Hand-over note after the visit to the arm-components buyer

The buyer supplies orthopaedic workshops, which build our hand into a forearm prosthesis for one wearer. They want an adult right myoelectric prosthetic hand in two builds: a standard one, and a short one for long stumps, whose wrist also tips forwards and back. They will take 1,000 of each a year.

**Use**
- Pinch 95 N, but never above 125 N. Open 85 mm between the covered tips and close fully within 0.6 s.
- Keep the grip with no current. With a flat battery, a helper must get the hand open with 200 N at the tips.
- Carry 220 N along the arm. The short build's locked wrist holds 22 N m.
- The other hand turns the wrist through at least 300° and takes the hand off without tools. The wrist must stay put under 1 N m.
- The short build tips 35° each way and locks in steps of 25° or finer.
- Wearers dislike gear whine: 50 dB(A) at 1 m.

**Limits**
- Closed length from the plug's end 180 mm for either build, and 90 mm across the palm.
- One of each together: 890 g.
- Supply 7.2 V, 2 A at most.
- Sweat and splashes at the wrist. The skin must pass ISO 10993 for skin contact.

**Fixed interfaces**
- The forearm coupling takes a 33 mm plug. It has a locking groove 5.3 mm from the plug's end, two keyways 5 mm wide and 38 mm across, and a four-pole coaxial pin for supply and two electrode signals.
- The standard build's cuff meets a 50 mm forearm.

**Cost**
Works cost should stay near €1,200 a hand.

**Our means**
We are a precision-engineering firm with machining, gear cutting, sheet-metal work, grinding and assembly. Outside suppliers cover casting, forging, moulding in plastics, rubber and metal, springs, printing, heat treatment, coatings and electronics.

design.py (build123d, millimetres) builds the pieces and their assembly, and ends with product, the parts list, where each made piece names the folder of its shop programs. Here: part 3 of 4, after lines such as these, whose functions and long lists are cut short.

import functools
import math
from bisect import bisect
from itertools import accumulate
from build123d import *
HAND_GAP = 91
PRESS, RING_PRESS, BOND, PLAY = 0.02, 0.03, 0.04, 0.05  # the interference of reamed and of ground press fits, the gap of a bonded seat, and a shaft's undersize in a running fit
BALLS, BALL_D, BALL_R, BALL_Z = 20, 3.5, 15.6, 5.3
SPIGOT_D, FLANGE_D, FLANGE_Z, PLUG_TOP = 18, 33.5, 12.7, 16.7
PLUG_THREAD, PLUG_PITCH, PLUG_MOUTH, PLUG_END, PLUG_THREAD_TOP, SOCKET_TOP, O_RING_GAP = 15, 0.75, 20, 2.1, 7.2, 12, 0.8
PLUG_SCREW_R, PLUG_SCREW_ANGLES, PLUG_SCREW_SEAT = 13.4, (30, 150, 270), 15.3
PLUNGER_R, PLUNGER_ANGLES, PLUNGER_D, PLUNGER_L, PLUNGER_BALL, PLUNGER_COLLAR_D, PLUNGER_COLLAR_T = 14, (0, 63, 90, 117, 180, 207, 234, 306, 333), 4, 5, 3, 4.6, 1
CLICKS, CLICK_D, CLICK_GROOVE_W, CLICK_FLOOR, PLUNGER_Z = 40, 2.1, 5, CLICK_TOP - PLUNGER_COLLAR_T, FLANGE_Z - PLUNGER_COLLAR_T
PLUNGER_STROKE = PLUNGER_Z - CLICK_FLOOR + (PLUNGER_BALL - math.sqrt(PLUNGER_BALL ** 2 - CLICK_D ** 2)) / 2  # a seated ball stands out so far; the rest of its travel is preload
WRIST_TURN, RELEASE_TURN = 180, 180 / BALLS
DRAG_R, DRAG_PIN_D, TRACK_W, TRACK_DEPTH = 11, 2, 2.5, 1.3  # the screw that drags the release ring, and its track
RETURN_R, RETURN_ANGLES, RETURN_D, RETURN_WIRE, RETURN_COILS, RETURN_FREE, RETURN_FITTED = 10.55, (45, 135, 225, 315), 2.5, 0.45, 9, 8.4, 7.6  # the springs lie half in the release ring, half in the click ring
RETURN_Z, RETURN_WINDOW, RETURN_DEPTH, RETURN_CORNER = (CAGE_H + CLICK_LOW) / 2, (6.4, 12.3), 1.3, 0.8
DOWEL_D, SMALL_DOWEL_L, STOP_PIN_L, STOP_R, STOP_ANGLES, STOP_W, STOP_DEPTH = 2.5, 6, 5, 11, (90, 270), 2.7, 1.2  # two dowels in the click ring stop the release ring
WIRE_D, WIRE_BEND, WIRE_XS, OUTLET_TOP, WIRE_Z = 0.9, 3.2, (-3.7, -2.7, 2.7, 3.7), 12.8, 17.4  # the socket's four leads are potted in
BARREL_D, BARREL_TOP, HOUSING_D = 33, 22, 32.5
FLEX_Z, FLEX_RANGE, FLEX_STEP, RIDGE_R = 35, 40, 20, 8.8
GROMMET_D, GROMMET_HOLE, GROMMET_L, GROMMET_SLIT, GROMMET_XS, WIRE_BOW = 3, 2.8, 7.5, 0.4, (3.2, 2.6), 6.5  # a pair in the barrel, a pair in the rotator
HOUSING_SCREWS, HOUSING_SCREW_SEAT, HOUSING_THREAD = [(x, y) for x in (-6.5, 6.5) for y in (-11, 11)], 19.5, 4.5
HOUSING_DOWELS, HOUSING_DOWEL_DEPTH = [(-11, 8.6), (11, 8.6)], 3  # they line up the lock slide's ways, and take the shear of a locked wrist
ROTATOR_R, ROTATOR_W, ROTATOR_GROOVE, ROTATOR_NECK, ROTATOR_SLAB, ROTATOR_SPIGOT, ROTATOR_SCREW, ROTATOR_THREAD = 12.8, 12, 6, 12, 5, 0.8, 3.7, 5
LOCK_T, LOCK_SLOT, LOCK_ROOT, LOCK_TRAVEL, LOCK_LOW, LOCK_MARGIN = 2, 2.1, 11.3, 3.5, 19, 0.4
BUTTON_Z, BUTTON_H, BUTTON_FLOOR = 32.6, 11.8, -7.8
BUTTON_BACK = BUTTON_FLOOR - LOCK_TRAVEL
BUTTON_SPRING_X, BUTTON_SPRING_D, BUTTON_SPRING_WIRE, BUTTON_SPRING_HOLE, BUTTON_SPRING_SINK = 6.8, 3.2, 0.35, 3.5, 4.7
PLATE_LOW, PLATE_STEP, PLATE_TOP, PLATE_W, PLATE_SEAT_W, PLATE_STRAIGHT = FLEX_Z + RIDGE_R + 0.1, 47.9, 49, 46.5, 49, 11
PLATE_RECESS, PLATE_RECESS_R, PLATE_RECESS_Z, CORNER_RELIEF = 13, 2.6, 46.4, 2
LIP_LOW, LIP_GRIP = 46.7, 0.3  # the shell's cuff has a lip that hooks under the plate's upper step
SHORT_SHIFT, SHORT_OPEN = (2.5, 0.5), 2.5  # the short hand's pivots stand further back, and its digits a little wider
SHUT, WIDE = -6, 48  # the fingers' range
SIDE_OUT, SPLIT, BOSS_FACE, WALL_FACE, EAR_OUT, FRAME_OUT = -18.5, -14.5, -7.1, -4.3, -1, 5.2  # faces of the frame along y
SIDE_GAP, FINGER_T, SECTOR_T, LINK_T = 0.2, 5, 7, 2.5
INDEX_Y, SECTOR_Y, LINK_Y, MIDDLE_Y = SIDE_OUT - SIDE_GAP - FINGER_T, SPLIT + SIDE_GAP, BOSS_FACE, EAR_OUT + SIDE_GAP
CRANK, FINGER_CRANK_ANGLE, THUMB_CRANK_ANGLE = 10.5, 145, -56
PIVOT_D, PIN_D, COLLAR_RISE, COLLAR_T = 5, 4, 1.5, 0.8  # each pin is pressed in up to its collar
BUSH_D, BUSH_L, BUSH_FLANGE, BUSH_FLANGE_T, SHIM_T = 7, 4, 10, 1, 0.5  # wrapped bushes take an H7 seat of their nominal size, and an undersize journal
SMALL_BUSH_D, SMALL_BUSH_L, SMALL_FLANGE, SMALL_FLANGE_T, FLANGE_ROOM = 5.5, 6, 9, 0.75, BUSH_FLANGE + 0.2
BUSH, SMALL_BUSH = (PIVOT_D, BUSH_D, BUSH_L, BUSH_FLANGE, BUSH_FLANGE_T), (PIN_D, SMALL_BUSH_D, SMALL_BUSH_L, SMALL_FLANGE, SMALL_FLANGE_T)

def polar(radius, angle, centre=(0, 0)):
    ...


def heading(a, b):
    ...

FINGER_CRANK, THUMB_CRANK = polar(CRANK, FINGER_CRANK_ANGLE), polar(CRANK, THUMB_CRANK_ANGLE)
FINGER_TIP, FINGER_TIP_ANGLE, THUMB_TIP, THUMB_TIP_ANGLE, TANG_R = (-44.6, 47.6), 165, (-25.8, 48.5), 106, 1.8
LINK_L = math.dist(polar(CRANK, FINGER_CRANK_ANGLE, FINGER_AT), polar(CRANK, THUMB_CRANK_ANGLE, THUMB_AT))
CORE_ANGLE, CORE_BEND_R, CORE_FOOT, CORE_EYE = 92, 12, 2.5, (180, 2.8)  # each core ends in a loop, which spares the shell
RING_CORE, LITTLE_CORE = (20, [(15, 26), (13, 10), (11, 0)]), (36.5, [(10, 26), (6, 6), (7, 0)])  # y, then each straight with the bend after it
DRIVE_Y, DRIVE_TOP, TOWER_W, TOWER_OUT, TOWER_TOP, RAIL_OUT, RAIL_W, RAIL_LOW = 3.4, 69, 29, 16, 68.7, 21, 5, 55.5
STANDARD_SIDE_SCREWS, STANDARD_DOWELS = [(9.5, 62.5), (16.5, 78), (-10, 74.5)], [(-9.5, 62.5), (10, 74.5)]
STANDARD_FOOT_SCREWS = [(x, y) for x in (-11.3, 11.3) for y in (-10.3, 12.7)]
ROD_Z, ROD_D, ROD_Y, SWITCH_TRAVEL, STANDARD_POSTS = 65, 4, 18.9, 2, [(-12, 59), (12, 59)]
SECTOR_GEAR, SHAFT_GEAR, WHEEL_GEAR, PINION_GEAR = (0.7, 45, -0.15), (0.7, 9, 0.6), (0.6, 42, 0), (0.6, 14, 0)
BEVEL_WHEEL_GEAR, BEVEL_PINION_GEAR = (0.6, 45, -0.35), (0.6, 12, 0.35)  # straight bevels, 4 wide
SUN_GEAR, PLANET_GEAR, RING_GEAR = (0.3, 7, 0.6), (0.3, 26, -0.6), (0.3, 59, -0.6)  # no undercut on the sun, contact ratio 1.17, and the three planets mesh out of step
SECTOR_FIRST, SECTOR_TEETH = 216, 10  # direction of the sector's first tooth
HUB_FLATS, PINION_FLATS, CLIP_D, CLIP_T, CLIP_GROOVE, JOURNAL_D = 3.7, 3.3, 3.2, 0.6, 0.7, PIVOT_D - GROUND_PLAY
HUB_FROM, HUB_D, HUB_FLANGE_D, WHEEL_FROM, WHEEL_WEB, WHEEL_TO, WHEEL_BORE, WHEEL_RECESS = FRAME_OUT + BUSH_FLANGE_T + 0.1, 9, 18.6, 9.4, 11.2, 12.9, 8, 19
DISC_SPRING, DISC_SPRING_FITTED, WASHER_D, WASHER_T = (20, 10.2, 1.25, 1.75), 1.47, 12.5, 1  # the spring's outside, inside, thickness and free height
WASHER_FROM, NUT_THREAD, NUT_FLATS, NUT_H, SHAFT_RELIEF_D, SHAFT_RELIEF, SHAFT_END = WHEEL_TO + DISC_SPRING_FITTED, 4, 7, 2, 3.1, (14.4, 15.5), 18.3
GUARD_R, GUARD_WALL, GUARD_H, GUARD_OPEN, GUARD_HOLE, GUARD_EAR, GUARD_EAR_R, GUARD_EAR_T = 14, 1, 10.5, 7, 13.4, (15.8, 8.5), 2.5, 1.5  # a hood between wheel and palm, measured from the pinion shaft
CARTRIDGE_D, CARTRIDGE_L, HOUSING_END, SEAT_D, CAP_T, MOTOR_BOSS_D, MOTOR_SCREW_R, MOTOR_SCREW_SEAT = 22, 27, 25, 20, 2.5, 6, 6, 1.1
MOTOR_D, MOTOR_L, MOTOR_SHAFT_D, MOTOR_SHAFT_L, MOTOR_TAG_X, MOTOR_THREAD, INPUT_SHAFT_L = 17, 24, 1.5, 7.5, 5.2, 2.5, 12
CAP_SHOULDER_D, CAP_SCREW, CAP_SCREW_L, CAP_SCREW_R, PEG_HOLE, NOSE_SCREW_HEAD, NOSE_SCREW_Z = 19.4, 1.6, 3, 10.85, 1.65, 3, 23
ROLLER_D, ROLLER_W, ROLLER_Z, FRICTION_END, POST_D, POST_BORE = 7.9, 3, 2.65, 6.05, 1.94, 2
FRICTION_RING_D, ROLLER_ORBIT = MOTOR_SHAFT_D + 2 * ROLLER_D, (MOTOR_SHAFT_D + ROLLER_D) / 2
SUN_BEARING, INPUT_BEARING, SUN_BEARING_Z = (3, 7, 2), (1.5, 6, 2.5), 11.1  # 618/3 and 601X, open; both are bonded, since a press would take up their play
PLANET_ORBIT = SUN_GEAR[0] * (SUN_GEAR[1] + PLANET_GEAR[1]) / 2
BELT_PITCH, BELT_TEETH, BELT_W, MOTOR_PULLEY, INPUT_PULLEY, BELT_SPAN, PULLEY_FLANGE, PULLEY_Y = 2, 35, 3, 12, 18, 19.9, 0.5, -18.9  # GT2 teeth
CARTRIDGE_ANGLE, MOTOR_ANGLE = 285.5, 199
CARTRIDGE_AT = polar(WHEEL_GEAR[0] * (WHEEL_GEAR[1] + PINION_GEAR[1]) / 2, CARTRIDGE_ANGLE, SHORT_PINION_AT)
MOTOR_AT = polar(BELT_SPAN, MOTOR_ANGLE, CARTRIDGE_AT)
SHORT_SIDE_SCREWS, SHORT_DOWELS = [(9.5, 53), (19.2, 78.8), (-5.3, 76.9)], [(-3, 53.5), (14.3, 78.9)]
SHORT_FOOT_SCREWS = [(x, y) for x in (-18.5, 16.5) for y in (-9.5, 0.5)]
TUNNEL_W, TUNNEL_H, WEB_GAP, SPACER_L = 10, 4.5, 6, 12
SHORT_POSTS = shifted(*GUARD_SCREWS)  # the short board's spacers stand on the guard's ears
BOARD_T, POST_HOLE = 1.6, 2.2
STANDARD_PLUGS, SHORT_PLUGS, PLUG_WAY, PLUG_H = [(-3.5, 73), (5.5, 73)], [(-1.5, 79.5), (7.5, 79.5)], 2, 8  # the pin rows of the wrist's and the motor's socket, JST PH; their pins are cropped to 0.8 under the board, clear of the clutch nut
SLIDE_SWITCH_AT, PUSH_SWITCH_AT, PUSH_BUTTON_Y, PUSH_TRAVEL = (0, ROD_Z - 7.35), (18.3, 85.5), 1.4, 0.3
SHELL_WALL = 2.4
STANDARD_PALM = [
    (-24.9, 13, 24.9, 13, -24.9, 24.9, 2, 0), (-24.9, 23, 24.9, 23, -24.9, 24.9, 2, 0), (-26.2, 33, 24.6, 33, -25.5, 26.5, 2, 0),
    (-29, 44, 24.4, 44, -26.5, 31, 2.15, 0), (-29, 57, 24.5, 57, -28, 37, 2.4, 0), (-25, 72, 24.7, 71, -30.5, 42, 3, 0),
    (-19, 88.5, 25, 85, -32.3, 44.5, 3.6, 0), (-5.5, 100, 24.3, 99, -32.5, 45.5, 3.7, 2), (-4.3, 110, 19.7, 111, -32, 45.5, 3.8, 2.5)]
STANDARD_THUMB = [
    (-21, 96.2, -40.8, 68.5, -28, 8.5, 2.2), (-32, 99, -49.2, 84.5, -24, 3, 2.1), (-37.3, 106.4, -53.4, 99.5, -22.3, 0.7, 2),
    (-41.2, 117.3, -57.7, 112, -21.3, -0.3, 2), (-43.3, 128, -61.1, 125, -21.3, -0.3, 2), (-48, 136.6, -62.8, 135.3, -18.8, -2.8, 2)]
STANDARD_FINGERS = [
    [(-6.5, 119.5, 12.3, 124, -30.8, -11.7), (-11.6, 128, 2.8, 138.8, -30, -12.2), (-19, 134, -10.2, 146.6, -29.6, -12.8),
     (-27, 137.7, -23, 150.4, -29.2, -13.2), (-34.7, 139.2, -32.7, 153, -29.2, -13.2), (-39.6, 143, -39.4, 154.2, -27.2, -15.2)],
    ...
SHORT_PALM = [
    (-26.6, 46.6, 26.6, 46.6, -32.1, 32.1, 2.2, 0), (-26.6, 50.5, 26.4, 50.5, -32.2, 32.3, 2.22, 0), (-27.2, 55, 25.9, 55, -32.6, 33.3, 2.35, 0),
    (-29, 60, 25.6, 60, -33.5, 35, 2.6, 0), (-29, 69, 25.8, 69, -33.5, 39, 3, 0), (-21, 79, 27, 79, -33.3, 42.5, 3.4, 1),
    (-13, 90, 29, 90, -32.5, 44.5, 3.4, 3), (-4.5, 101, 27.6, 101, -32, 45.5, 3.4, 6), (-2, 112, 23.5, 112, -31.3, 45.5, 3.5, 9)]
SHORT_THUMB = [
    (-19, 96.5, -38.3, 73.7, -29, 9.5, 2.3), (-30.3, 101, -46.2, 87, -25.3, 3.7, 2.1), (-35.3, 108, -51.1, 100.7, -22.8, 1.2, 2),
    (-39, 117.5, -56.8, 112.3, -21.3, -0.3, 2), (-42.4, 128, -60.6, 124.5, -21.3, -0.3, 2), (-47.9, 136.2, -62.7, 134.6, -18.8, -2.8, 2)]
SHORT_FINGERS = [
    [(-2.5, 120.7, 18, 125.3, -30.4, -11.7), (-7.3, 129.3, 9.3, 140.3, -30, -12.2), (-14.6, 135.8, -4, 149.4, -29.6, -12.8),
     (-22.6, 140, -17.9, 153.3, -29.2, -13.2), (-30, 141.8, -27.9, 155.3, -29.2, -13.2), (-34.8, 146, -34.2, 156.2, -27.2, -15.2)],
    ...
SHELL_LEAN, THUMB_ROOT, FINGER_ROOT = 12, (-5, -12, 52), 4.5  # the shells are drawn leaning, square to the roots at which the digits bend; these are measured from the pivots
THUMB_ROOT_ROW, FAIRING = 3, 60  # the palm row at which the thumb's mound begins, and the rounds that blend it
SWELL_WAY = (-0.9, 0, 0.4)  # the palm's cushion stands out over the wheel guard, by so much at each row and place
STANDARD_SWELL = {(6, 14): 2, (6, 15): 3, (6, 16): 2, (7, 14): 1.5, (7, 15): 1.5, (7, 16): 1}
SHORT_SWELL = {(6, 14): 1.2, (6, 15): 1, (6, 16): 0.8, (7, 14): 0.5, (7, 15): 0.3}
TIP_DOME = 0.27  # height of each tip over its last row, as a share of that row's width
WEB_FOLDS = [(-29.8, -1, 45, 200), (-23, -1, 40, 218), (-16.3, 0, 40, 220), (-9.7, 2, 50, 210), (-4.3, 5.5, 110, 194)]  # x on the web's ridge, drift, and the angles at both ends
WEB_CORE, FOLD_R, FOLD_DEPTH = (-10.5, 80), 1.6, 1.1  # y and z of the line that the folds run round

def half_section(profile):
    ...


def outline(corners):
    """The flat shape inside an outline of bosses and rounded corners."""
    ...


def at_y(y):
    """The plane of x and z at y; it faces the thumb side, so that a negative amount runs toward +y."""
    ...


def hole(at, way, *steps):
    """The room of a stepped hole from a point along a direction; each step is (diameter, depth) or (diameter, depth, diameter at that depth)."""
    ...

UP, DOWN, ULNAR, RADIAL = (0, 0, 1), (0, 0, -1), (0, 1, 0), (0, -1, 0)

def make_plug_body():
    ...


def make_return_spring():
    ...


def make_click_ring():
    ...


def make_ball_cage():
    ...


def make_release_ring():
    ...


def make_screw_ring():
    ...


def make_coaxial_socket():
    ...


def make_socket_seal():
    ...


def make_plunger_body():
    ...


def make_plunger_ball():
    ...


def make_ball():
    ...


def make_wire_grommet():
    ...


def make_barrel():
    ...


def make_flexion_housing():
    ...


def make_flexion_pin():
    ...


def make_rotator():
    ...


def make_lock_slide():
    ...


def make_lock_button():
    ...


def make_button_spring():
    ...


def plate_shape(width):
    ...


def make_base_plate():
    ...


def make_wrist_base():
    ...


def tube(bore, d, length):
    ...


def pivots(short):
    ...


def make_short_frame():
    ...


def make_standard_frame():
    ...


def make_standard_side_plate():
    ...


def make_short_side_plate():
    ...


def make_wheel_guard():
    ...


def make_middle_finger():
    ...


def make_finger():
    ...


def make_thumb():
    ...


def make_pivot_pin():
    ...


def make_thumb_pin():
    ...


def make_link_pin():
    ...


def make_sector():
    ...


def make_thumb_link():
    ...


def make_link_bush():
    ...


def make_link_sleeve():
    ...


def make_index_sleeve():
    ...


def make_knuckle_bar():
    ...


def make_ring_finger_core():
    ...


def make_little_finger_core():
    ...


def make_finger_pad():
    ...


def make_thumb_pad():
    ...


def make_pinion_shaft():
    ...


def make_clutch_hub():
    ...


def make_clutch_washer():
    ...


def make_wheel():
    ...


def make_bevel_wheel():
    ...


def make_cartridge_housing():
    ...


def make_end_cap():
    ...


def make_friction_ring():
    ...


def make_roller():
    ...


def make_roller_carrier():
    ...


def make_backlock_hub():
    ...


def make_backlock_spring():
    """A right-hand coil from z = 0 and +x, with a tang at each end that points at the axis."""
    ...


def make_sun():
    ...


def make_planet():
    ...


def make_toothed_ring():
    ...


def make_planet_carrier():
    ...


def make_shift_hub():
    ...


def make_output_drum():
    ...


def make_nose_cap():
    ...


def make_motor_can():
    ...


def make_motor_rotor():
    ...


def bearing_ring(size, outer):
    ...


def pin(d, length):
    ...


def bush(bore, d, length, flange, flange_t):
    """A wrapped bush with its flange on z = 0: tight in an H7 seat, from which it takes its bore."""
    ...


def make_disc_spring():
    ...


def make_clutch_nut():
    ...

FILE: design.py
def screw(d, length, head_d, head_h, key, sunk=False):
    """ISO 4762, ISO 7045, or ISO 10642 and ISO 7046 if sunk; without a head, ISO 4026."""
    head = [(d, -head_h), (head_d, 0), (0, 0)] if sunk else [(d, 0), (head_d, 0), (head_d, head_h, 0.15 * head_h), (0, head_h)] if head_h else [(d, 0), (0, 0)]
    with BuildPart() as piece:
        revolve(half_section([(0, -length), (d, -length, 0.12 * d), *head]), Axis.Z)
        with BuildSketch(Plane.XY.offset(0 if sunk else head_h)):
            RegularPolygon(key / 2, 6, major_radius=False)
        extrude(amount=-0.5 * (head_h or d), mode=Mode.SUBTRACT)
    return piece.part


def make_clip():
    with BuildPart() as clip:
        with BuildSketch():
            Circle(3.5)
            Circle(CLIP_D / 2, mode=Mode.SUBTRACT)
            Polygon((0, -1.35), (4, -1.8), (4, 1.8), (0, 1.35), align=None, mode=Mode.SUBTRACT)
        extrude(amount=CLIP_T)
    return clip.part

def pulley(teeth, flanges):
    d, width = teeth * BELT_PITCH / math.pi - 0.51, BELT_W + 0.2
    with BuildPart() as wheel:
        with BuildSketch(Plane.XY.offset(PULLEY_FLANGE)):
            Circle(d / 2)
            with PolarLocations(d / 2, teeth):
                SlotOverall(1.52, 1.3, mode=Mode.SUBTRACT)
        extrude(amount=width)
        with Locations(*[(0, 0, PULLEY_FLANGE / 2), (0, 0, width + 1.5 * PULLEY_FLANGE)][:flanges]):
            Cylinder(d / 2 + 1, PULLEY_FLANGE)
        Cylinder((MOTOR_SHAFT_D + 0.02) / 2, 4 * width, mode=Mode.SUBTRACT)  # bonded, so that nothing is pressed through the small bearings
    return wheel.part


def make_motor_pulley():
    return pulley(MOTOR_PULLEY, 1)  # without an outer flange, so that the belt slides on


def make_input_pulley():
    return pulley(INPUT_PULLEY, 2)


def make_belt():
    big, small = (teeth * BELT_PITCH / (2 * math.pi) for teeth in (INPUT_PULLEY, MOTOR_PULLEY))
    with BuildPart() as belt:
        extrude(outline([(0, 0, big + 0.38), (BELT_SPAN, 0, small + 0.38)]), amount=BELT_W)
        extrude(outline([(0, 0, big - 0.25), (BELT_SPAN, 0, small - 0.25)]), amount=BELT_W, mode=Mode.SUBTRACT)
    return belt.part


def socket_and_plug(ways):
    """A top-entry JST PH header on z = 0, its pins on the x axis, with its keyed plug in it."""
    width = PLUG_WAY * (ways - 1)
    with BuildPart() as connector:
        with Locations((0, -0.55)):
            Box(width + 3.9, 4.5, 6, align=(Align.CENTER, Align.CENTER, Align.MIN))
            Box(width + 3.8, 3.6, PLUG_H, align=(Align.CENTER, Align.CENTER, Align.MIN))
        with Locations((0, 1.7, 6)):
            Box(width - 1, 0.9, 7, mode=Mode.SUBTRACT)
    return connector.part


def make_wrist_connector():
    return socket_and_plug(4)


def make_motor_connector():
    return socket_and_plug(2)


def make_slide_switch_body():
    with BuildPart() as body:  # on z = 0, its lever toward +y
        Box(8.6, 4.5, 4.4, align=(Align.CENTER, Align.CENTER, Align.MIN))
        with Locations((0, 2.25, 2.2)):
            Box(2 + SWITCH_TRAVEL, 2, 1.6, mode=Mode.SUBTRACT)
    return body.part


def make_slide_switch_lever():
    with BuildPart() as lever:
        with Locations((0, 1.3, 2.2)):
            Box(2, 4.9, 1.5, align=(Align.CENTER, Align.MIN, Align.CENTER))
    return lever.part


def make_push_switch_body():
    with BuildPart() as body:  # on z = 0, its button toward +y
        with Locations((0, 0.8, 3.6)):
            Box(7.3, 3.6, 7.2)
        add(hole((0, 2.6, 4), RADIAL, (3.6, 1.5)), mode=Mode.SUBTRACT)
    return body.part


def make_push_switch_button():
    return pin(3.5, 4.5)


# ---- Hand shells

def section_points(row, count):
    """Points at even steps round one row, from its thumb-side end over its back-side edge."""
    ax, az, bx, bz, y0, y1, full, sweep = (*row, *(2, 0)[len(row) - 6:])
    fine = []
    for k in range(401):
        across, along = (math.copysign(abs(v) ** (2 / full), v) / 2 + 0.5 for v in (math.sin(k * math.pi / 200), -math.cos(k * math.pi / 200)))
        fine.append((ax + (bx - ax) * across - sweep * along ** 2, y0 + (y1 - y0) * along, az + (bz - az) * across))
    run = [0, *accumulate(math.dist(a, b) for a, b in zip(fine, fine[1:]))]
    spots = [(bisect(run, s := run[-1] * k / count) - 1, s) for k in range(count)]
    return [mix((fine[i], run[i + 1] - s), (fine[i + 1], s - run[i])) for i, s in spots]


def mix(*weighted):
    """The weighted mean of points."""
    total = sum(w for _, w in weighted)
    return tuple(sum(p[i] * w for p, w in weighted) / total for i in range(3))


def hand_net(palm, thumb, fingers):
    """A net of quadrangles through the rows: the palm's tube, from which the thumb and the four fingers branch."""
    points, quads = [], []

    def add_points(new):
        points.extend(new)
        return list(range(len(points) - len(new), len(points)))

    def bridge(low, high, leave=()):
        quads.extend((low[k], low[(k + 1) % len(low)], high[(k + 1) % len(low)], high[k]) for k in range(len(low)) if k not in leave)

    def digit(root, rows):
        rings = [root, *(add_points(section_points(row, len(root))) for row in rows)]
        for low, high in zip(rings, rings[1:]):
            bridge(low, high)
        n, last = len(root) // 4, rings[-1]
        middle, before = (Vector(mix(*((points[i], 1) for i in ring))) for ring in (last, rings[-2]))
        dome = TIP_DOME * math.dist(points[last[0]], points[last[2 * n]])
        rim = [*((i, 0) for i in range(n)), *((n, j) for j in range(n)), *((n - i, n) for i in range(n)), *((0, n - j) for j in range(n))]
        grid = {spot: last[(k - n // 2) % len(last)] for k, spot in enumerate(rim)}
        for i in range(1, n):
            for j in range(1, n):
                u, v = 2 * i / n - 1, 2 * j / n - 1
                flat = middle + (Vector(points[last[n]]) - middle) * u + (Vector(points[last[2 * n]]) - middle) * v
                grid[i, j], = add_points([tuple(flat + (middle - before).normalized() * dome * (1 - u * u - v * v) ** 0.7)])
        quads.extend((grid[i, j], grid[i + 1, j], grid[i + 1, j + 1], grid[i, j + 1]) for i in range(n) for j in range(n))

    rings = [add_points(section_points(row, 20)) for row in palm]
    low, high = THUMB_ROOT_ROW, THUMB_ROOT_ROW + 4
    for k in range(len(rings) - 1):
        bridge(rings[k], rings[k + 1], range(16, 20) if low <= k < high else ())
    root = [*(rings[k][0] for k in range(low, high)), *(rings[high][-k] for k in range(4)), *(rings[k][16] for k in range(high, low, -1)), *(rings[low][k] for k in range(16, 20))]
    blend = [*root, *range(len(points), len(points) + len(root)), *(rings[k][15] for k in range(low, high + 1))]
    digit(root[2:] + root[:2], [(*row[2:4], *row[:2], *row[4:]) for row in (thumb[0], *thumb)])
    top = rings[-1]
    crotches = [mix((points[top[k]], 1), (points[top[-k]], 1), (section_points(a[0], 8)[4], 1), (section_points(b[0], 8)[0], 1)) for k, a, b in zip((3, 5, 7), fingers, fingers[1:])]
    sides = [top[0], *add_points(crotches), top[10]]
    for k, rows in enumerate(fingers):
        digit([sides[k], *top[2 * k + 1:2 * k + 4], sides[k + 1], *(top[-2 * k - i] for i in (3, 2, 1))], rows)
    near = {}
    for quad in quads:
        for a, b in zip(quad, quad[1:] + quad[:1]):
            near.setdefault(a, set()).add(b), near.setdefault(b, set()).add(a)
    bulge = lambda v: mix((points[v], len(near[v])), *((points[w], -1) for w in near[v]), ((0, 0, 0), 1))
    for _ in range(FAIRING):  # the thumb's mound is faired into the palm
        for v in blend:
            n = len(near[v])
            points[v] = mix((points[v], 1), (bulge(v), -1 / (n + 1)), *((bulge(w), 1 / (n * n + n)) for w in near[v]))
    return {v: points[v] for v in sorted(near)}, quads


def smooth(spots, quads, rounds):
    """The smooth surface through the net's points, as one bicubic patch for each quadrangle; and the points with their normals."""
    corners = [quad[k:] + quad[:k] for quad in quads for k in range(4)]
    around = {v: [c for c in corners if c[0] == v] for v in spots}
    cage = dict(spots)
    for _ in range(rounds):
        inner = {(v, a): mix((cage[v], len(around[v]) if len(around[v]) > 2 else 4), (cage[a], 2), (cage[b], 2), (cage[d], 1)) for v, a, d, b in corners}
        other = {(v, b): inner[v, a] for v, a, d, b in corners}
        edge = {e: mix((inner[e], 1), (other[e], 1)) if e in inner and e in other else mix((cage[e[0]], 2), (cage[e[1]], 1)) for e in {*inner, *other}}
        limit = {v: mix(*((inner[v, c[1]], 1) for c in near)) if len(near) > 2 else mix(*((edge[v, w], 1) for c in near for w in c[1::2] if ((v, w) in inner) != ((v, w) in other))) for v, near in around.items()}
        cage = {v: mix((cage[v], 1), (spots[v], 1), (limit[v], -1)) for v in cage}
    patches = [[[limit[a], edge[a, d], edge[d, a], limit[d]], [edge[a, b], inner[a, b], inner[d, a], edge[d, c]],
                [edge[b, a], inner[b, c], inner[c, d], edge[c, d]], [limit[b], edge[b, c], edge[c, b], limit[c]]] for a, b, c, d in quads]
    normals = {v: sum(((Vector(edge[v, a]) - limit[v]).cross(Vector(edge[v, b]) - limit[v]).normalized() for _, a, _, b in near), Vector()).normalized() for v, near in around.items()}
    return patches, limit, normals


@functools.cache
def hand_body(short, wall, solid=False):
    """A shell's outer skin (wall 0) or inner skin, as its faces and its rim, or as the solid that it holds."""
    rows = (SHORT_PALM, SHORT_THUMB, SHORT_FINGERS) if short else (STANDARD_PALM, STANDARD_THUMB, STANDARD_FINGERS)
    spots, quads = hand_net(*rows)
    for (row, place), rise in (SHORT_SWELL if short else STANDARD_SWELL).items():
        spots[20 * row + place] = tuple(Vector(spots[20 * row + place]) + Vector(SWELL_WAY) * rise)
    patches, limit, normals = smooth(spots, quads, 5)
    cuff = rows[0][0][1]
    if wall:
        inside = {v: tuple(Vector(p) - normals[v] * wall) for v, p in limit.items()}
        patches = smooth({v: (*p[:2], cuff) if v < 20 else p for v, p in inside.items()}, quads, 12)[0]
    faces, rim = [Face.make_bezier_surface(patch) for patch in patches], Wire([Edge.make_bezier(*(line[0] for line in patch)) for patch in patches[:20]])
    return Solid(Shell([*faces, Face(rim)])).fix() if solid else (faces, rim)


@functools.cache
def web_folds():
    """The grooves across the standard shell's web, which let it stretch: round bars that sink into the skin and run out at both ends."""
    boxes, folds = [(face, box) for face in hand_body(False, 0)[0] if 50 < (box := face.bounding_box(optimal=False)).center().Z < 115], []
    for x, drift, first, last in WEB_FOLDS:
        points = []
        for k in range(9):
            way, share = Vector(0, *polar(1, first + (last - first) * k / 8)), k / 8
            core = Vector(x + drift * max(share - 0.3, 0) / 0.7, *WEB_CORE)
            near = [face for face, box in boxes if box.min.X <= core.X <= box.max.X]
            spot, normal = max((hit for face in near for hit in face.find_intersection_points(Axis(core, way))), key=lambda hit: (hit[0] - core).dot(way))
            points.append(spot + normal * math.copysign(1, normal.dot(way)) * (FOLD_R + 0.3 - (FOLD_DEPTH + 0.3) * (1 - (2 * share - 1) ** 4)))
        path = Edge.make_spline(points)
        folds.append(Solid.sweep(Face(Wire.make_circle(FOLD_R, Plane(path @ 0, x_dir=(path % 0).cross(Vector(1, 0, 0)), z_dir=path % 0))), path))
    return folds


def cuff_lip():
    with BuildPart() as lip:
        with BuildSketch(Plane.XY.offset(LIP_LOW)):
            add(plate_shape(PLATE_SEAT_W + SHELL_WALL / 2))
            add(plate_shape(PLATE_W - LIP_GRIP), mode=Mode.SUBTRACT)
        extrude(amount=PLATE_STEP - PLAY - LIP_LOW)
    return lip.part


def hand_shell(short):
    (outer, rim), (inner, mouth) = hand_body(short, 0), hand_body(short, SHELL_WALL)
    with BuildPart() as shell:
        with Locations(Rot(0, -SHELL_LEAN, 0)):
            add(Solid(Shell([*outer, *inner, Face(rim, [mouth])])).fix(), clean=False)
            add(cuff_lip() if short else web_folds(), clean=False, mode=Mode.ADD if short else Mode.SUBTRACT)
    return shell.part


def make_standard_shell():
    return hand_shell(False)


def make_short_shell():
    return hand_shell(True)


# ---- Where the pieces stand

def flat(at, y, angle=0):
    """The place of a piece that is drawn as x and z, with its own z from y toward the thumb side."""
    return at_y(y).location * Pos(*at) * Rot(0, 0, angle)


def axial(at, y=0, angle=0):
    """The place of a piece whose own z runs from y toward the little finger."""
    return Plane((at[0], y, at[1]), x_dir=(1, 0, 0), z_dir=ULNAR).location * Rot(0, 0, -angle)


def meshed(angle, line, driver, driven):
    """Where a tooth of the driven gear points, if one of the driver's points at that angle and the centres lie along that line."""
    return line + 180 + 180 / driven[1] - driver[1] / driven[1] * (angle - line)


def on_tip(digit, tip, angle, width):
    return digit * Plane((*tip, width / 2), x_dir=(*polar(1, angle + 90), 0), z_dir=(*polar(1, angle), 0)).location


class Hand:
    """The places of one hand's pieces."""

    def __init__(self, short):
        self.short, self.name = short, "short" if short else "standard"
        self.at = at = Pos(HAND_GAP / (-2 if short else 2), 0)
        self.plug = at * Rot(0, 0, 180 * short)  # on the barrel its screws keep clear of the lock slide
        self.plungers = [self.plug * Pos(*polar(PLUNGER_R, angle), PLUNGER_Z) for angle in PLUNGER_ANGLES]
        self.returns = [at * Rot(0, 0, angle) * Pos(RETURN_R, RETURN_FITTED / 2, RETURN_Z) * Rot(90, 0, 0) for angle in RETURN_ANGLES]
        self.finger_at, self.pinion_at, self.thumb_at = finger, pinion, thumb = pivots(short)
        self.open = SHORT_OPEN * short
        self.crank = polar(CRANK, FINGER_CRANK_ANGLE - self.open, finger)
        reach = math.dist(thumb, self.crank)
        lever = heading(thumb, self.crank) - math.degrees(math.acos((CRANK ** 2 + reach ** 2 - LINK_L ** 2) / (2 * CRANK * reach)))
        self.thumb_crank = polar(CRANK, lever, thumb)
        self.fingers = [at * flat(finger, y + FINGER_T, -self.open) for y in (INDEX_Y, MIDDLE_Y)]
        self.thumb = at * flat(thumb, SECTOR_Y + SECTOR_T, lever - THUMB_CRANK_ANGLE)
        self.finger_tips, self.thumb_tip = [on_tip(place, FINGER_TIP, FINGER_TIP_ANGLE, FINGER_T) for place in self.fingers], on_tip(self.thumb, THUMB_TIP, THUMB_TIP_ANGLE, SECTOR_T)
        self.sector = at * flat(finger, SECTOR_Y + SECTOR_T, SECTOR_FIRST - self.open)
        self.link = at * flat(self.crank, LINK_Y + LINK_T, heading(self.crank, self.thumb_crank))
        self.bar = at * axial(self.crank, 0, CORE_ANGLE)
        shaft = meshed(SECTOR_FIRST - self.open, heading(finger, pinion), SECTOR_GEAR, SHAFT_GEAR)
        self.shaft = at * axial(pinion, 0, shaft)
        self.cartridge = at * (axial(CARTRIDGE_AT, SIDE_OUT) if short else Pos(0, DRIVE_Y, DRIVE_TOP - CARTRIDGE_L))
        self.shift_spring, self.output_shaft, self.pinion, self.wheel = ("Left shift spring", "Output shaft", "Drive pinion", "Wheel") if short else ("Right shift spring", "Bevel shaft", "Bevel pinion", "Bevel wheel")
        self.ratio = -WHEEL_GEAR[1] / PINION_GEAR[1] if short else BEVEL_WHEEL_GEAR[1] / BEVEL_PINION_GEAR[1]
        self.output = self.cartridge * Rot(0, 0, -meshed(shaft, CARTRIDGE_ANGLE, WHEEL_GEAR, PINION_GEAR) if short else meshed(shaft, 270, BEVEL_WHEEL_GEAR, BEVEL_PINION_GEAR))
        self.motor = at * flat(MOTOR_AT, SPLIT) if short else self.cartridge
        self.board_y = FRAME_OUT + GUARD_EAR_T + SPACER_L if short else RAIL_OUT
        self.board = at * Plane((0, self.board_y, 0), x_dir=(-1, 0, 0), z_dir=ULNAR).location
        self.posts, self.plugs = (SHORT_POSTS, SHORT_PLUGS) if short else (STANDARD_POSTS, STANDARD_PLUGS)
        self.side_screws, self.dowels = (SHORT_SIDE_SCREWS, SHORT_DOWELS) if short else (STANDARD_SIDE_SCREWS, STANDARD_DOWELS)
        self.bushes = [*(at * flat(spot, SPLIT) for spot in (finger, pinion, thumb)), *(at * axial(spot, BOSS_FACE + shim) for spot, shim in ((finger, 0), (pinion, SHIM_T), (thumb, 0))), at * flat(pinion, FRAME_OUT + BUSH_FLANGE_T)]
        self.cap_screws = [self.cartridge * Rot(0, 0, angle) * Pos(CAP_SCREW_R, 0) * Rot(0, 90, 0) for angle in (0, 180)]

    def on_board(self, at):
        return self.board * Pos(-at[0], at[1], BOARD_T)

    def point(self, x, y, z):
        return [x + self.at.position.X, y, z]

    def pivot(self, at):
        return self.point(at[0], 0, at[1])

    def body(self, name):
        return f"{self.name} {name}"

    def copies(self, *names):
        """This hand's copies of pieces; of those that both hands have, the short hand's come first."""
        return [f"{name}-{k + 1 + COUNTS.get(name, 1) * (not self.short and name not in STANDARD_ONLY)}" for name in names for k in range(COUNTS.get(name, 1))]

    def one(self, name):
        return self.copies(name)[0]


COUNTS = {"Ball": BALLS, "Plunger body": len(PLUNGER_ANGLES), "Plunger ball": len(PLUNGER_ANGLES), "Return spring": len(RETURN_ANGLES), "Stop pin": 2, "Wire grommet": 4, "Plug screw": 3, "Housing screw": 4, "Housing dowel": 2, "Rotator screw": 4,
          "Button spring": 2, "Short foot screw": 4, "Standard foot screw": 4, "Side screw": 3, "Dowel": 2, "Bush": 7, "Finger pad": 2, "Roller": 3, "Planet": 3, "Motor screw": 3, "Cap peg": 2, "Nose screw": 2,
          "Cover screw": 3, "Guard screw": 2, "Board spacer": 2, "Short board screw": 2, "Standard board screw": 2}
STANDARD_ONLY = ("Wrist base", "Cuff band", "Standard frame", "Standard foot screw", "Standard side plate", "Bevel wheel", "Bevel pinion", "Bevel shaft", "Guard screw", "Switch rod", "Standard board", "Standard board screw",
                 "Slide switch body", "Slide switch lever", "Standard shell", "Right shift spring")
SHORT, STANDARD = HANDS = Hand(True), Hand(False)


def step(copies, way, travel):
    return {"put": copies, "from": list(way), "travel": travel}


def group(name, first, *steps):
    return {"group": name, "steps": [{"put": first}, *steps]}


def bodies_of(h):
    """What moves as one in a hand."""
    grommets = h.copies("Wire grommet")
    plug = h.copies("Plug body", "Plug screw", "Coaxial socket", "Socket seal", "Screw ring", "Drag screw", "Plunger body")
    drive = h.copies("Side screw", "Dowel", "Bush", "Wheel guard", "Cartridge housing", "Set screw", "End cap", "Cap peg", "Friction ring", "Toothed ring", "Nose cap", "Nose screw", "Small bush", "Sun bearing outer ring",
                     "Motor can", "Motor screw", "Wrist connector", "Motor connector")
    bodies = {"fingers": h.copies("Finger", "Middle finger", "Finger pad", "Sector", "Pivot pin", "Knuckle bar", "Bar screw", "Link sleeve", "Index sleeve", "Ring finger core", "Little finger core"),
              "thumb": h.copies("Thumb", "Thumb pad", "Thumb pin", "Link pin"), "link": h.copies("Thumb link", "Link bush"), "release": h.copies("Release ring"),
              "pinion shaft": h.copies("Pinion shaft", "Thrust shim", "Clutch hub", h.wheel, "Disc spring", "Clutch washer", "Clutch nut"), "carrier": h.copies("Planet carrier"),
              # High gear, as the digits run free. Under load the shift spring slips on its hub and turns with the carrier; the backlock's dogs have play
              "output": h.copies("Roller carrier", "Backlock spring", "Backlock hub", "Sun bearing inner ring", "Sun", "Shift hub", h.shift_spring, "Output drum", h.output_shaft, h.pinion, *["Clip"] * h.short),
              **{f"{name.lower()} {k + 1}": [copy] for name in ("Planet", "Roller", "Plunger ball") for k, copy in enumerate(h.copies(name))}}
    if h.short:
        bodies |= {"wrist": [*plug, *h.copies("Barrel", "Flexion housing", "Housing screw", "Housing dowel", "Flexion pin", "Button spring"), *grommets[:2]], "lock": h.copies("Lock slide", "Lock button"),
                   "hand": [*drive, *h.copies("Rotator", "Rotator screw", "Base plate", "Short foot screw", "Short frame", "Short side plate", "Belt", "Belt cover", "Cover screw", "Input bearing outer ring",
                                              "Short board", "Board spacer", "Short board screw", "Push switch body", "Short shell"), *grommets[2:]],
                   "input": h.copies("Input shaft", "Input pulley", "Input bearing inner ring"), "rotor": h.copies("Motor rotor", "Motor pulley"), "switch": h.copies("Push switch button")}
    else:
        bodies |= {"hand": [*plug, *drive, *h.copies("Wrist base", "Standard foot screw", "Standard frame", "Standard side plate", "Guard screw", "Standard board", "Standard board screw", "Slide switch body", "Standard shell", "Cuff band")],
                   "rotor": h.copies("Motor rotor"), "switch": h.copies("Switch rod", "Slide switch lever")}
    return {h.body(name): copies for name, copies in bodies.items()}


def joins_of(h):
    one, bushes = h.one, h.copies("Bush")
    frame, plate = one(f"{h.name.title()} frame"), one(f"{h.name.title()} side plate")
    named = {"press": [("Pivot pin", "Sector"), ("Thumb pin", "Thumb"), ("Link pin", "Thumb"), ("Link bush", "Thumb link"), ("Small bush", "Nose cap"), ("Toothed ring", "Cartridge housing"), ("Thumb pad", "Thumb"),
                       ("Knuckle bar", "Middle finger")],
             "glue": [("Sun bearing outer ring", "Cartridge housing"), ("Sun bearing inner ring", "Backlock hub"), ("Ring finger core", "Knuckle bar"), ("Little finger core", "Knuckle bar")],
             "clamp": [(h.shift_spring, "Shift hub"), (h.shift_spring, "Output drum")],  # a wrap spring, which lets go of both under load
             "solder": [(part, f"{h.name.title()} board") for part in ("Wrist connector", "Motor connector", "Push switch body" if h.short else "Slide switch body")]}
    seats = [*((copy, one("Plug body")) for copy in h.copies("Plunger body")), *((copy, one("Click ring")) for copy in h.copies("Stop pin")), *zip(h.copies("Finger pad"), h.copies("Finger", "Middle finger")),
             *((copy, plate) for copy in bushes[:3]), *((copy, frame) for copy in [*bushes[3:], *h.copies("Dowel")])]
    if h.short:
        named["press"] += [("Flexion pin", "Flexion housing")]
        named["glue"] += [("Input bearing outer ring", "End cap"), ("Input bearing inner ring", "Input shaft"), ("Input pulley", "Input shaft"), ("Motor pulley", "Motor rotor")]
        named["snap"] = [("Short shell", "Base plate")]
        seats += [(copy, one("Barrel")) for copy in h.copies("Housing dowel")]
    else:
        named["glue"] += [("Bevel pinion", "Bevel shaft")]  # its flats carry the torque, and the mesh pushes it home
        named["clamp"] += [("Standard shell", "Wrist base"), ("Cuff band", "Standard shell")]  # the band is a closed ring, pushed over the soft cuff
    grommets = zip(h.copies("Wire grommet"), [one("Barrel")] * 2 + [one("Rotator")] * 2) if h.short else ()
    return [*([one(a), one(b), how] for how, pairs in named.items() for a, b in pairs), *([a, b, "press"] for a, b in seats), *([a, b, "snap"] for a, b in grommets)]


def joints_of(h):
    def joint(name, on, at, axis, kind="hinge", moves=None, **more):
        return {"name": h.body(name), "type": kind, "on": h.body(on) if on else "couplings", "moves": h.body(moves or name), "at": list(at), "axis": list(axis), **more}

    axis, wrist, balls = *((ULNAR, "wrist") if h.short else (UP, "hand")), h.copies("Plunger ball")
    joints = [joint("wrist", None, h.point(0, 0, 0), UP, moves=wrist, range=[-WRIST_TURN, WRIST_TURN], holds_by=[h.one("Click ring"), balls[0]], **({"after": {"standard wrist": 162}} if h.short else {})),
              joint("release", None, h.point(0, 0, 0), UP, range=[-RELEASE_TURN, RELEASE_TURN])]
    if h.short:
        joints += [joint("lock", "wrist", h.point(0, BUTTON_BACK, BUTTON_Z), ULNAR, "slide", range=[0, LOCK_TRAVEL]),
                   joint("flexion", "wrist", h.point(0, 0, FLEX_Z), ULNAR, moves="hand", range=[-FLEX_RANGE, FLEX_RANGE], holds_by=h.copies("Lock slide", "Rotator"), after={"short lock": LOCK_TRAVEL, "standard wrist": 90, "short wrist": 90}),
                   joint("switch", "hand", (h.on_board(PUSH_SWITCH_AT) * Pos(-PUSH_BUTTON_Y, 0, 4)).position, (-1, 0, 0), "slide", range=[0, PUSH_TRAVEL]),
                   joint("input", "hand", h.cartridge.position, axis)]
    else:
        joints += [joint("switch", "hand", h.point(0, ROD_Y, ROD_Z), (1, 0, 0), "slide", range=[0, SWITCH_TRAVEL], holds_by=h.copies("Slide switch body", "Slide switch lever"))]
    return [*joints, *(joint(f"plunger ball {k + 1}", wrist, place.position, UP, "slide", range=[0, PLUNGER_STROKE]) for k, place in enumerate(h.plungers)),
            joint("fingers", "hand", h.pivot(h.finger_at), ULNAR, range=[SHUT - h.open, WIDE - h.open], after={"short flexion": 0, "standard wrist": -90} if h.short else {"standard wrist": -90}),
            joint("thumb", "hand", h.pivot(h.thumb_at), ULNAR), joint("link", "fingers", h.pivot(h.crank), ULNAR), joint("pinion shaft", "hand", h.pivot(h.pinion_at), ULNAR),
            joint("output", "hand", h.cartridge.position, axis), joint("carrier", "hand", h.cartridge.position, axis), joint("rotor", "hand", h.motor.position, axis),
            *(joint(f"{name} {k + 1}", carrier, (h.cartridge * Pos(*polar(orbit, 120 * k))).position, axis) for name, carrier, orbit in (("planet", "carrier", PLANET_ORBIT), ("roller", "output", ROLLER_ORBIT)) for k in range(3))]


def followers_of(h):
    return [{"joint": h.body("release"), "between": h.copies("Release ring", "Drag screw"), "pushed": True},
            *({"joint": h.body(f"plunger ball {k + 1}"), "between": [copy, h.one("Click ring")], "toward": -1} for k, copy in enumerate(h.copies("Plunger ball")))]


def limbs_of(h):
    finger, thumb = ((Rot(0, -SHELL_LEAN, 0) * Pos(x, 0, z)).position for x, z in (h.finger_at, h.thumb_at))
    side, low, high = THUMB_ROOT
    return [{"name": h.body(name), "of": h.one(f"{h.name.title()} shell"), "box": box, "at": h.pivot(at), "axis": ULNAR, "range": span} for name, box, at, span in (
        ("thumb skin", [[-100, -50, thumb.Z + low], [thumb.X + side, 13, thumb.Z + high]], h.thumb_at, [-WIDE, 10]),
        ("finger skin", [[-100, -50, finger.Z + FINGER_ROOT], [50, 50, 170]], h.finger_at, [SHUT - h.open, WIDE - h.open]))]


def couples_of(h):
    def couple(follows, drive, a, b, **more):
        return {"follows": h.body(follows), "drive": h.body(drive), "between": [a, b], **more}

    one = h.one
    return [couple("pinion shaft", "fingers", one("Pinion shaft"), one("Sector"), ratio=-SECTOR_GEAR[1] / SHAFT_GEAR[1]),
            couple("output", "pinion shaft", one(h.pinion), one(h.wheel), ratio=h.ratio),
            couple("carrier", "output", one("Planet"), one("Sun"), ratio=1 / (1 + RING_GEAR[1] / SUN_GEAR[1]), planet=True),
            *(couple(f"planet {k + 1}", "carrier", planet, one("Toothed ring"), ratio=-RING_GEAR[1] / PLANET_GEAR[1], planet=True) for k, planet in enumerate(h.copies("Planet"))),
            *(couple(f"roller {k + 1}", "output", roller, one("Friction ring"), ratio=-FRICTION_RING_D / ROLLER_D, friction=True, planet=True) for k, roller in enumerate(h.copies("Roller"))),
            couple("input" if h.short else "rotor", "output", one("Input shaft" if h.short else "Motor rotor"), one("Roller"), ratio=1 + FRICTION_RING_D / MOTOR_SHAFT_D, friction=True, planet=True),
            *([couple("rotor", "input", one("Motor pulley"), one("Input pulley"), belt=one("Belt"))] if h.short else [])]


def cables_of(h):
    def wire(colour, *way):
        return {"d": WIRE_D, "finish": f"{colour} plastic", "through": [[h.body(body), h.point(*at), list(heading)] for body, at, heading in way]}

    def into_plug(x):
        return ("hand", (x, top + WIRE_BEND, plug_z - WIRE_BEND), UP), ("hand", (x, top, plug_z), RADIAL)

    (wrist_x, plug_z), (motor_x, _) = h.plugs
    y, top, cables = h.board_y + BOARD_T + 3.2, h.board_y + BOARD_T + PLUG_H, []
    for k, (x, colour) in enumerate(zip(WIRE_XS, ("red", "black", "yellow", "white"))):
        end = into_plug(wrist_x + PLUG_WAY * (k - 1.5))
        if h.short:
            upper, bow = (x + math.copysign(1, x) * (middle - GROMMET_XS[0]) for middle in (GROMMET_XS[1], WIRE_BOW))  # the bow is the slack for the flexion
            cables.append(wire(colour, ("wrist", (x, 0, OUTLET_TOP), UP), ("wrist", (x, 0, BARREL_TOP + 1), UP), ("wrist", (bow, 0, FLEX_Z - 5), UP), ("hand", (upper, 0, PLATE_LOW - ROTATOR_SLAB - 1), UP), ("hand", (upper, 0, PLATE_TOP - 1), UP),
                               ("hand", (x, 3.3, PLATE_TOP + 2.3), ULNAR), ("hand", (x, y - 4, PLATE_TOP + 2.3), ULNAR), ("hand", (x, y, PLATE_TOP + 6.3), UP), *end))
        else:
            cables.append(wire(colour, ("hand", (x, 0, OUTLET_TOP), UP), ("hand", (x, 4.2, WIRE_Z), ULNAR), ("hand", (x, TOWER_OUT - 3, WIRE_Z), ULNAR), ("hand", (x, TOWER_OUT + 1, WIRE_Z + 4), UP),
                               ("hand", (x, TOWER_OUT + 1, 28), UP), ("hand", (x, y - 1, 45), (0, 1, 3)), *end))
    for side, colour in ((-1, "blue"), (1, "orange")):
        end = into_plug(motor_x + side * PLUG_WAY / 2)
        if h.short:
            tag, lane = (MOTOR_AT[0] + side * MOTOR_TAG_X, SPLIT + MOTOR_L + 1.2, MOTOR_AT[1]), MOTOR_AT[0] + 3 + side
            cables.append(wire(colour, ("hand", tag, ULNAR), ("hand", (tag[0], tag[1] + WIRE_BEND, tag[2] - WIRE_BEND), DOWN), ("hand", (lane, y - 5, 52), ULNAR), ("hand", (lane, y + 1.5, 57), UP),
                               ("hand", (side + 2, top + 2, 66), (1, 0, 1)), *end))
        else:
            x = side * MOTOR_TAG_X
            cables.append(wire(colour, ("hand", (x, DRIVE_Y + 0.75, WIRE_Z), ULNAR), ("hand", (x, TOWER_OUT - 2, WIRE_Z), ULNAR), ("hand", (x, TOWER_OUT + 2.5, WIRE_Z + 4.5), UP),
                               ("hand", (x, TOWER_OUT + 2.5, 28), UP), ("hand", (motor_x + side, y + 1.5, 48), (0, 1, 3)), *end))
    return cables


def order_of(h):
    """Cartridge, digits and side plate are built aside and go into the frame; then come wrist and plug, and last the shell."""
    c, n, title = h.copies, h.body, h.name.title()
    nose, tail = (ULNAR, RADIAL) if h.short else (UP, DOWN)
    bearing = lambda name: c(f"{name} bearing outer ring", f"{name} bearing inner ring")
    bushes, grommets = c("Bush"), c("Wire grommet")
    along_finger, along_thumb = (tuple(Plane(tip).z_dir) for tip in (h.finger_tips[0], h.thumb_tip))
    motor = c("Motor can", "Motor rotor")
    steps = [group(n("input"), c("End cap"), *([step(bearing("Input"), tail, 8), step(c("Input shaft"), tail, 15), step(c("Input pulley"), tail, 8)] if h.short else [step(motor, tail, 15), step(c("Motor screw"), nose, 10)]),
                   step(c("Friction ring"), nose, 9), *(step([roller], nose, 9) for roller in c("Roller")), step(c("Roller carrier"), nose, 9)),
             group(n("shift"), c("Output drum"), step(c(h.shift_spring), tail, 10), step(c("Shift hub"), tail, 5), step(c(h.output_shaft), nose, 8)),
             group(n("nose"), c("Nose cap"), step(c("Small bush"), nose, 8)),
             group(n("cartridge"), c("Cartridge housing"), step(bearing("Sun"), tail, 16), step(c("Backlock hub"), tail, 16), step(c("Backlock spring"), tail, 14), step([f"@{n('input')}"], tail, 14),
                   step(c("Sun"), nose, 20), step(c("Toothed ring"), nose, 14), step(c("Planet"), nose, 14), step(c("Planet carrier"), nose, 14), step([f"@{n('shift')}"], nose, 10), step([f"@{n('nose')}"], nose, 14),
                   *(step(list(pair), (side, 0, 0), 6) for side, *pair in zip((1, -1), c("Cap peg"), c("Nose screw"))), step(c(h.pinion), nose, 8), *([step(c("Clip"), tuple(-Plane(h.output).x_dir), 10)] if h.short else [])),
             group(n("side plate"), c(f"{title} side plate"), step(bushes[:3], ULNAR, 8), *([step(motor, ULNAR, 12), step(c("Motor screw"), RADIAL, 10), step(c("Motor pulley"), RADIAL, 8)] if h.short else [])),
             group(n("thumb"), c("Thumb"), step(c("Thumb pin", "Link pin"), RADIAL, 14), step(c("Thumb pad"), along_thumb, 15)),
             group(n("sector"), c("Sector"), step(c("Pivot pin"), RADIAL, 22)), group(n("link"), c("Thumb link"), step(c("Link bush"), RADIAL, 5)),
             group(n("pinion shaft"), c("Pinion shaft"), step(c("Thrust shim"), ULNAR, 28)),
             *(group(n(name), [finger], step([pad], along_finger, 15)) for name, finger, pad in zip(("index", "middle finger"), c("Finger", "Middle finger"), c("Finger pad"))),
             group(n("knuckle bar"), c("Knuckle bar"), step(c("Ring finger core", "Little finger core"), tuple(Plane(h.bar).x_dir), 10), step([f"@{n('middle finger')}"], RADIAL, 30)),
             group(n("board"), c(f"{title} board"), step(c("Wrist connector", "Motor connector"), ULNAR, 8),
                   step(c("Push switch body", "Push switch button"), ULNAR, 10) if h.short else step(c("Slide switch body", "Slide switch lever"), RADIAL, 8))]
    inside = [step(bushes[3:6] + c("Dowel"), RADIAL, 22), step(bushes[6:], ULNAR, 8), step([f"@{n('cartridge')}"], tail, 50 if h.short else 60), step(c("Set screw"), (1, 0, 0), 10), step([f"@{n('pinion shaft')}"], RADIAL, 40),
              step([f"@{n('link')}"], RADIAL, 16), step(c("Link sleeve"), ULNAR, 12), step([f"@{n('thumb')}"], RADIAL, 20), step([f"@{n('sector')}"], RADIAL, 28), step([f"@{n('side plate')}"], RADIAL, 36), step(c("Side screw"), RADIAL, 14),
              step([f"@{n('knuckle bar')}"], ULNAR, 45), step(c("Index sleeve"), RADIAL, 12), step([f"@{n('index')}"], RADIAL, 12), step(c("Bar screw"), RADIAL, 10),
              *(step(c(name), ULNAR, 18) for name in ("Clutch hub", h.wheel, "Disc spring", "Clutch washer", "Clutch nut", "Wheel guard"))]
    if h.short:
        steps += [group("rotator", c("Base plate"), step(c("Rotator"), DOWN, 8), step(c("Rotator screw"), UP, 10), step(grommets[2:], DOWN, 28)), group("barrel", c("Barrel"), step(grommets[:2] + c("Housing dowel"), UP, 10))]
        # The endless belt is laid over the input pulley and slid onto the motor's
        inside += [{"put": c("Belt"), "in_place": "wound"}, step(c("Belt cover"), RADIAL, 10), step(c("Cover screw"), RADIAL, 12), step(c("Board spacer"), ULNAR, 14), step([f"@{n('board')}"], ULNAR, 30), step(c("Short board screw"), ULNAR, 30),
                   step(["@rotator"], DOWN, 8), step(c("Short foot screw"), DOWN, 12), step(c("Flexion housing"), DOWN, 25), step(c("Flexion pin"), ULNAR, 26), step(c("Button spring"), RADIAL, 18), step(c("Lock button"), RADIAL, 12),
                   step(c("Lock slide"), DOWN, 14), step(["@barrel"], DOWN, 8), step(c("Housing screw"), DOWN, 12)]
    else:
        inside += [step(c("Guard screw"), ULNAR, 16), step(c("Switch rod"), ULNAR, 10), step([f"@{n('board')}"], ULNAR, 25), step(c("Standard board screw"), ULNAR, 16), step(c("Wrist base"), DOWN, 10), step(c("Standard foot screw"), DOWN, 18)]
    return [*steps, group(n("plug"), c("Plug body"), *(step(list(pair), DOWN, 8) for pair in zip(c("Plunger body"), c("Plunger ball"))), step(c("Socket seal"), DOWN, 14), step(c("Coaxial socket"), DOWN, 14)),
            group(n("click ring"), c("Click ring"), step(c("Stop pin"), UP, 8), step(c("Return spring"), DOWN, 5)),
            group(n("cage"), c("Ball cage"), step(c("Release ring"), DOWN, 10), step(c("Ball"), UP, 8)),
            group(n("hand"), c(f"{title} frame"), *inside, step([f"@{n('plug')}"], DOWN, 8), step(c("Plug screw"), DOWN, 22), step([f"@{n('click ring')}"], DOWN, 15), step([f"@{n('cage')}"], DOWN, 12), step(c("Screw ring"), DOWN, 9),
                  step(c("Drag screw"), DOWN, 6), step(c(f"{title} shell"), UP, 150), *([] if h.short else [step(c("Cuff band"), DOWN, 25)]))]  # the shell is pulled on like a glove


def made(folder, material, finish, **more):
    return {"folder": folder, "material": material, "finish": finish, **more}


def thread(male, d, pitch, start, end):
    return {"male": male, "d": d, "pitch": pitch, "from": list(start), "to": list(end)}


if __name__ == "__main__":
    cage, steel_ball, click_ring, release_ring, screw_ring, plug_body, socket = make_ball_cage(), make_ball(), make_click_ring(), make_release_ring(), make_screw_ring(), make_plug_body(), make_coaxial_socket()
    plunger_body, plunger_ball, button_spring, return_spring, socket_seal, grommet = make_plunger_body(), make_plunger_ball(), make_button_spring(), make_return_spring(), make_socket_seal(), make_wire_grommet()
    finger, middle_finger, thumb, sector, link, link_bush, finger_pad, thumb_pad = make_finger(), make_middle_finger(), make_thumb(), make_sector(), make_thumb_link(), make_link_bush(), make_finger_pad(), make_thumb_pad()

    bar, link_sleeve, index_sleeve, ring_core, little_core, pinion_shaft = make_knuckle_bar(), make_link_sleeve(), make_index_sleeve(), make_ring_finger_core(), make_little_finger_core(), make_pinion_shaft()
    housing, end_cap, friction_ring, roller, roller_carrier, backlock_hub, backlock_spring = make_cartridge_housing(), make_end_cap(), make_friction_ring(), make_roller(), make_roller_carrier(), make_backlock_hub(), make_backlock_spring()
    sun, planet, toothed_ring, planet_carrier, shift_hub, drum = make_sun(), make_planet(), make_toothed_ring(), make_planet_carrier(), make_shift_hub(), make_output_drum()
    nose_cap, can, rotor, wrist_connector, motor_connector = make_nose_cap(), make_motor_can(), make_motor_rotor(), make_wrist_connector(), make_motor_connector()
    clutch_hub, disc_spring, clutch_washer, clutch_nut, guard, shim = make_clutch_hub(), make_disc_spring(), make_clutch_washer(), make_clutch_nut(), make_wheel_guard(), tube(PIVOT_D, BUSH_FLANGE, SHIM_T)
    drag_screw, dowel, small_dowel, pivot_pin, thumb_pin, link_pin = screw(DRAG_PIN_D, 3, 0, 0, 0.9), pin(DOWEL_D, 8), pin(DOWEL_D, SMALL_DOWEL_L), make_pivot_pin(), make_thumb_pin(), make_link_pin()
    pivot_bush, small_bush, spacer, stop_pin = bush(*BUSH), bush(*SMALL_BUSH), tube(2.2, 4, SPACER_L), pin(DOWEL_D, STOP_PIN_L)
    cap_peg, nose_screw = screw(CAP_SCREW, CAP_SCREW_L, 0, 0, 0.7), screw(CAP_SCREW, CAP_SCREW_L, NOSE_SCREW_HEAD, (NOSE_SCREW_HEAD - CAP_SCREW) / 2, 1.1, sunk=True)
    cap_screw, side_screw, set_screw = screw(2.5, 6, 4.5, 2.5, 2), screw(2.5, 8, 5.6, 1.55, 1.5, sunk=True), screw(3, 5, 0, 0, 1.5)
    bar_screw, short_foot_screw, standard_foot_screw = (screw(3, length, 6.72, 1.86, 2, sunk=True) for length in (8, 10, 12))
    motor_screw, cover_screw, standard_board_screw, short_board_screw = screw(1.6, 3, 3.2, 1.3, 1.2), *(screw(2, length, 4, 1.6, 1.5) for length in (5, 6, 20))
    sun_rings, input_rings = ([bearing_ring(size, outer) for outer in (False, True)] for size in (SUN_BEARING, INPUT_BEARING))
    head_down = Rot(180, 0, 0)
    assembly = Compound(children=[
        *[h.at * cage for h in HANDS],  # Ball cage
        *[h.at * Pos(*polar(BALL_R, 360 * (k + 0.5) / BALLS), BALL_Z) * steel_ball for h in HANDS for k in range(BALLS)],  # Ball
        *[h.at * click_ring for h in HANDS],  # Click ring
        *[h.at * release_ring for h in HANDS],  # Release ring
        *[place * return_spring for h in HANDS for place in h.returns],  # Return spring
        *[h.at * Pos(*polar(STOP_R, angle), CLICK_FLOOR - STOP_PIN_L) * stop_pin for h in HANDS for angle in STOP_ANGLES],  # Stop pin
        *[h.at * screw_ring for h in HANDS],  # Screw ring
        *[h.at * Pos(-DRAG_R, 0, 0.2) * head_down * drag_screw for h in HANDS],  # Drag screw
        *[h.plug * plug_body for h in HANDS],  # Plug body
        *[h.at * socket for h in HANDS],  # Coaxial socket
        *[h.at * Pos(0, 0, SOCKET_TOP - O_RING_GAP / 2) * socket_seal for h in HANDS],  # Socket seal
        *[place * plunger_body for h in HANDS for place in h.plungers],  # Plunger body
        *[place * Pos(0, 0, PLUNGER_BALL / 2 - PLUNGER_STROKE) * plunger_ball for h in HANDS for place in h.plungers],  # Plunger ball
        *[h.plug * Pos(*polar(PLUG_SCREW_R, angle), PLUG_SCREW_SEAT) * head_down * cap_screw for h in HANDS for angle in PLUG_SCREW_ANGLES],  # Plug screw
        SHORT.at * make_barrel(),  # Barrel-1
        SHORT.at * make_flexion_housing(),  # Flexion housing-1
        *[SHORT.at * Pos(*at, HOUSING_SCREW_SEAT) * head_down * cap_screw for at in HOUSING_SCREWS],  # Housing screw
        *[SHORT.at * Pos(*at, BARREL_TOP - HOUSING_DOWEL_DEPTH) * small_dowel for at in HOUSING_DOWELS],  # Housing dowel
        SHORT.at * Pos(0, 0, FLEX_Z) * make_rotator(),  # Rotator-1
        SHORT.at * axial((0, FLEX_Z)) * make_flexion_pin(),  # Flexion pin-1
        SHORT.at * Plane.YZ.offset(-LOCK_T / 2).location * make_lock_slide(),  # Lock slide-1
        SHORT.at * make_lock_button(),  # Lock button-1
        *[SHORT.at * flat((side * BUTTON_SPRING_X, BUTTON_Z), BUTTON_FLOOR) * button_spring for side in (-1, 1)],  # Button spring
        SHORT.at * make_base_plate(),  # Base plate-1
        *[SHORT.at * Pos(x * ROTATOR_SCREW, y * ROTATOR_SCREW, PLATE_RECESS_Z) * cap_screw for x in (-1, 1) for y in (-1, 1)],  # Rotator screw
        *[SHORT.at * Pos(side * x, 0, z) * way * grommet for x, z, way in zip(GROMMET_XS, (BARREL_TOP, PLATE_LOW - ROTATOR_SLAB), (head_down, Pos())) for side in (-1, 1)],  # Wire grommet
        *[SHORT.at * Pos(*at, PLATE_LOW) * head_down * short_foot_screw for at in SHORT_FOOT_SCREWS],  # Short foot screw
        STANDARD.at * make_wrist_base(),  # Wrist base-1
        *[STANDARD.at * Pos(*at, PLUG_TOP) * head_down * standard_foot_screw for at in STANDARD_FOOT_SCREWS],  # Standard foot screw
        SHORT.at * make_short_frame(),  # Short frame-1
        SHORT.at * make_short_side_plate(),  # Short side plate-1
        STANDARD.at * make_standard_frame(),  # Standard frame-1
        STANDARD.at * make_standard_side_plate(),  # Standard side plate-1
        *[h.at * flat(at, SIDE_OUT) * side_screw for h in HANDS for at in h.side_screws],  # Side screw
        *[h.at * axial(at, SIDE_OUT + 0.5) * dowel for h in HANDS for at in h.dowels],  # Dowel
        *[place * pivot_bush for h in HANDS for place in h.bushes],  # Bush
        *[h.fingers[0] * finger for h in HANDS],  # Finger
        *[h.fingers[1] * middle_finger for h in HANDS],  # Middle finger
        *[place * finger_pad for h in HANDS for place in h.finger_tips],  # Finger pad
        *[h.sector * sector for h in HANDS],  # Sector
        *[h.sector * pivot_pin for h in HANDS],  # Pivot pin
        *[h.bar * bar for h in HANDS],  # Knuckle bar
        *[h.at * flat(h.crank, INDEX_Y) * bar_screw for h in HANDS],  # Bar screw
        *[h.bar * link_sleeve for h in HANDS],  # Link sleeve
        *[h.bar * index_sleeve for h in HANDS],  # Index sleeve
        *[h.at * flat(h.crank, RING_CORE[0], CORE_ANGLE) * ring_core for h in HANDS],  # Ring finger core
        *[h.at * flat(h.crank, LITTLE_CORE[0], CORE_ANGLE) * little_core for h in HANDS],  # Little finger core
        *[h.thumb * thumb for h in HANDS],  # Thumb
        *[h.thumb_tip * thumb_pad for h in HANDS],  # Thumb pad
        *[h.cartridge * Pos(0, 0, CARTRIDGE_L + SMALL_FLANGE_T) * head_down * small_bush for h in HANDS],  # Small bush
        *[h.thumb * thumb_pin for h in HANDS],  # Thumb pin
        *[h.link * link for h in HANDS],  # Thumb link
        *[h.link * Pos(LINK_L, 0) * link_bush for h in HANDS],  # Link bush
        *[h.thumb * Pos(*THUMB_CRANK) * link_pin for h in HANDS],  # Link pin
        *[h.shaft * pinion_shaft for h in HANDS],  # Pinion shaft
        SHORT.shaft * make_wheel(),  # Wheel-1
        STANDARD.shaft * make_bevel_wheel(),  # Bevel wheel-1
        *[h.shaft * Pos(0, 0, BOSS_FACE) * shim for h in HANDS],  # Thrust shim
        *[h.shaft * clutch_hub for h in HANDS],  # Clutch hub
        *[h.shaft * Pos(0, 0, WHEEL_TO) * disc_spring for h in HANDS],  # Disc spring
        *[h.shaft * clutch_washer for h in HANDS],  # Clutch washer
        *[h.shaft * Pos(0, 0, WASHER_FROM + WASHER_T) * clutch_nut for h in HANDS],  # Clutch nut
        *[h.at * axial(h.pinion_at, FRAME_OUT, 180) * guard for h in HANDS],  # Wheel guard
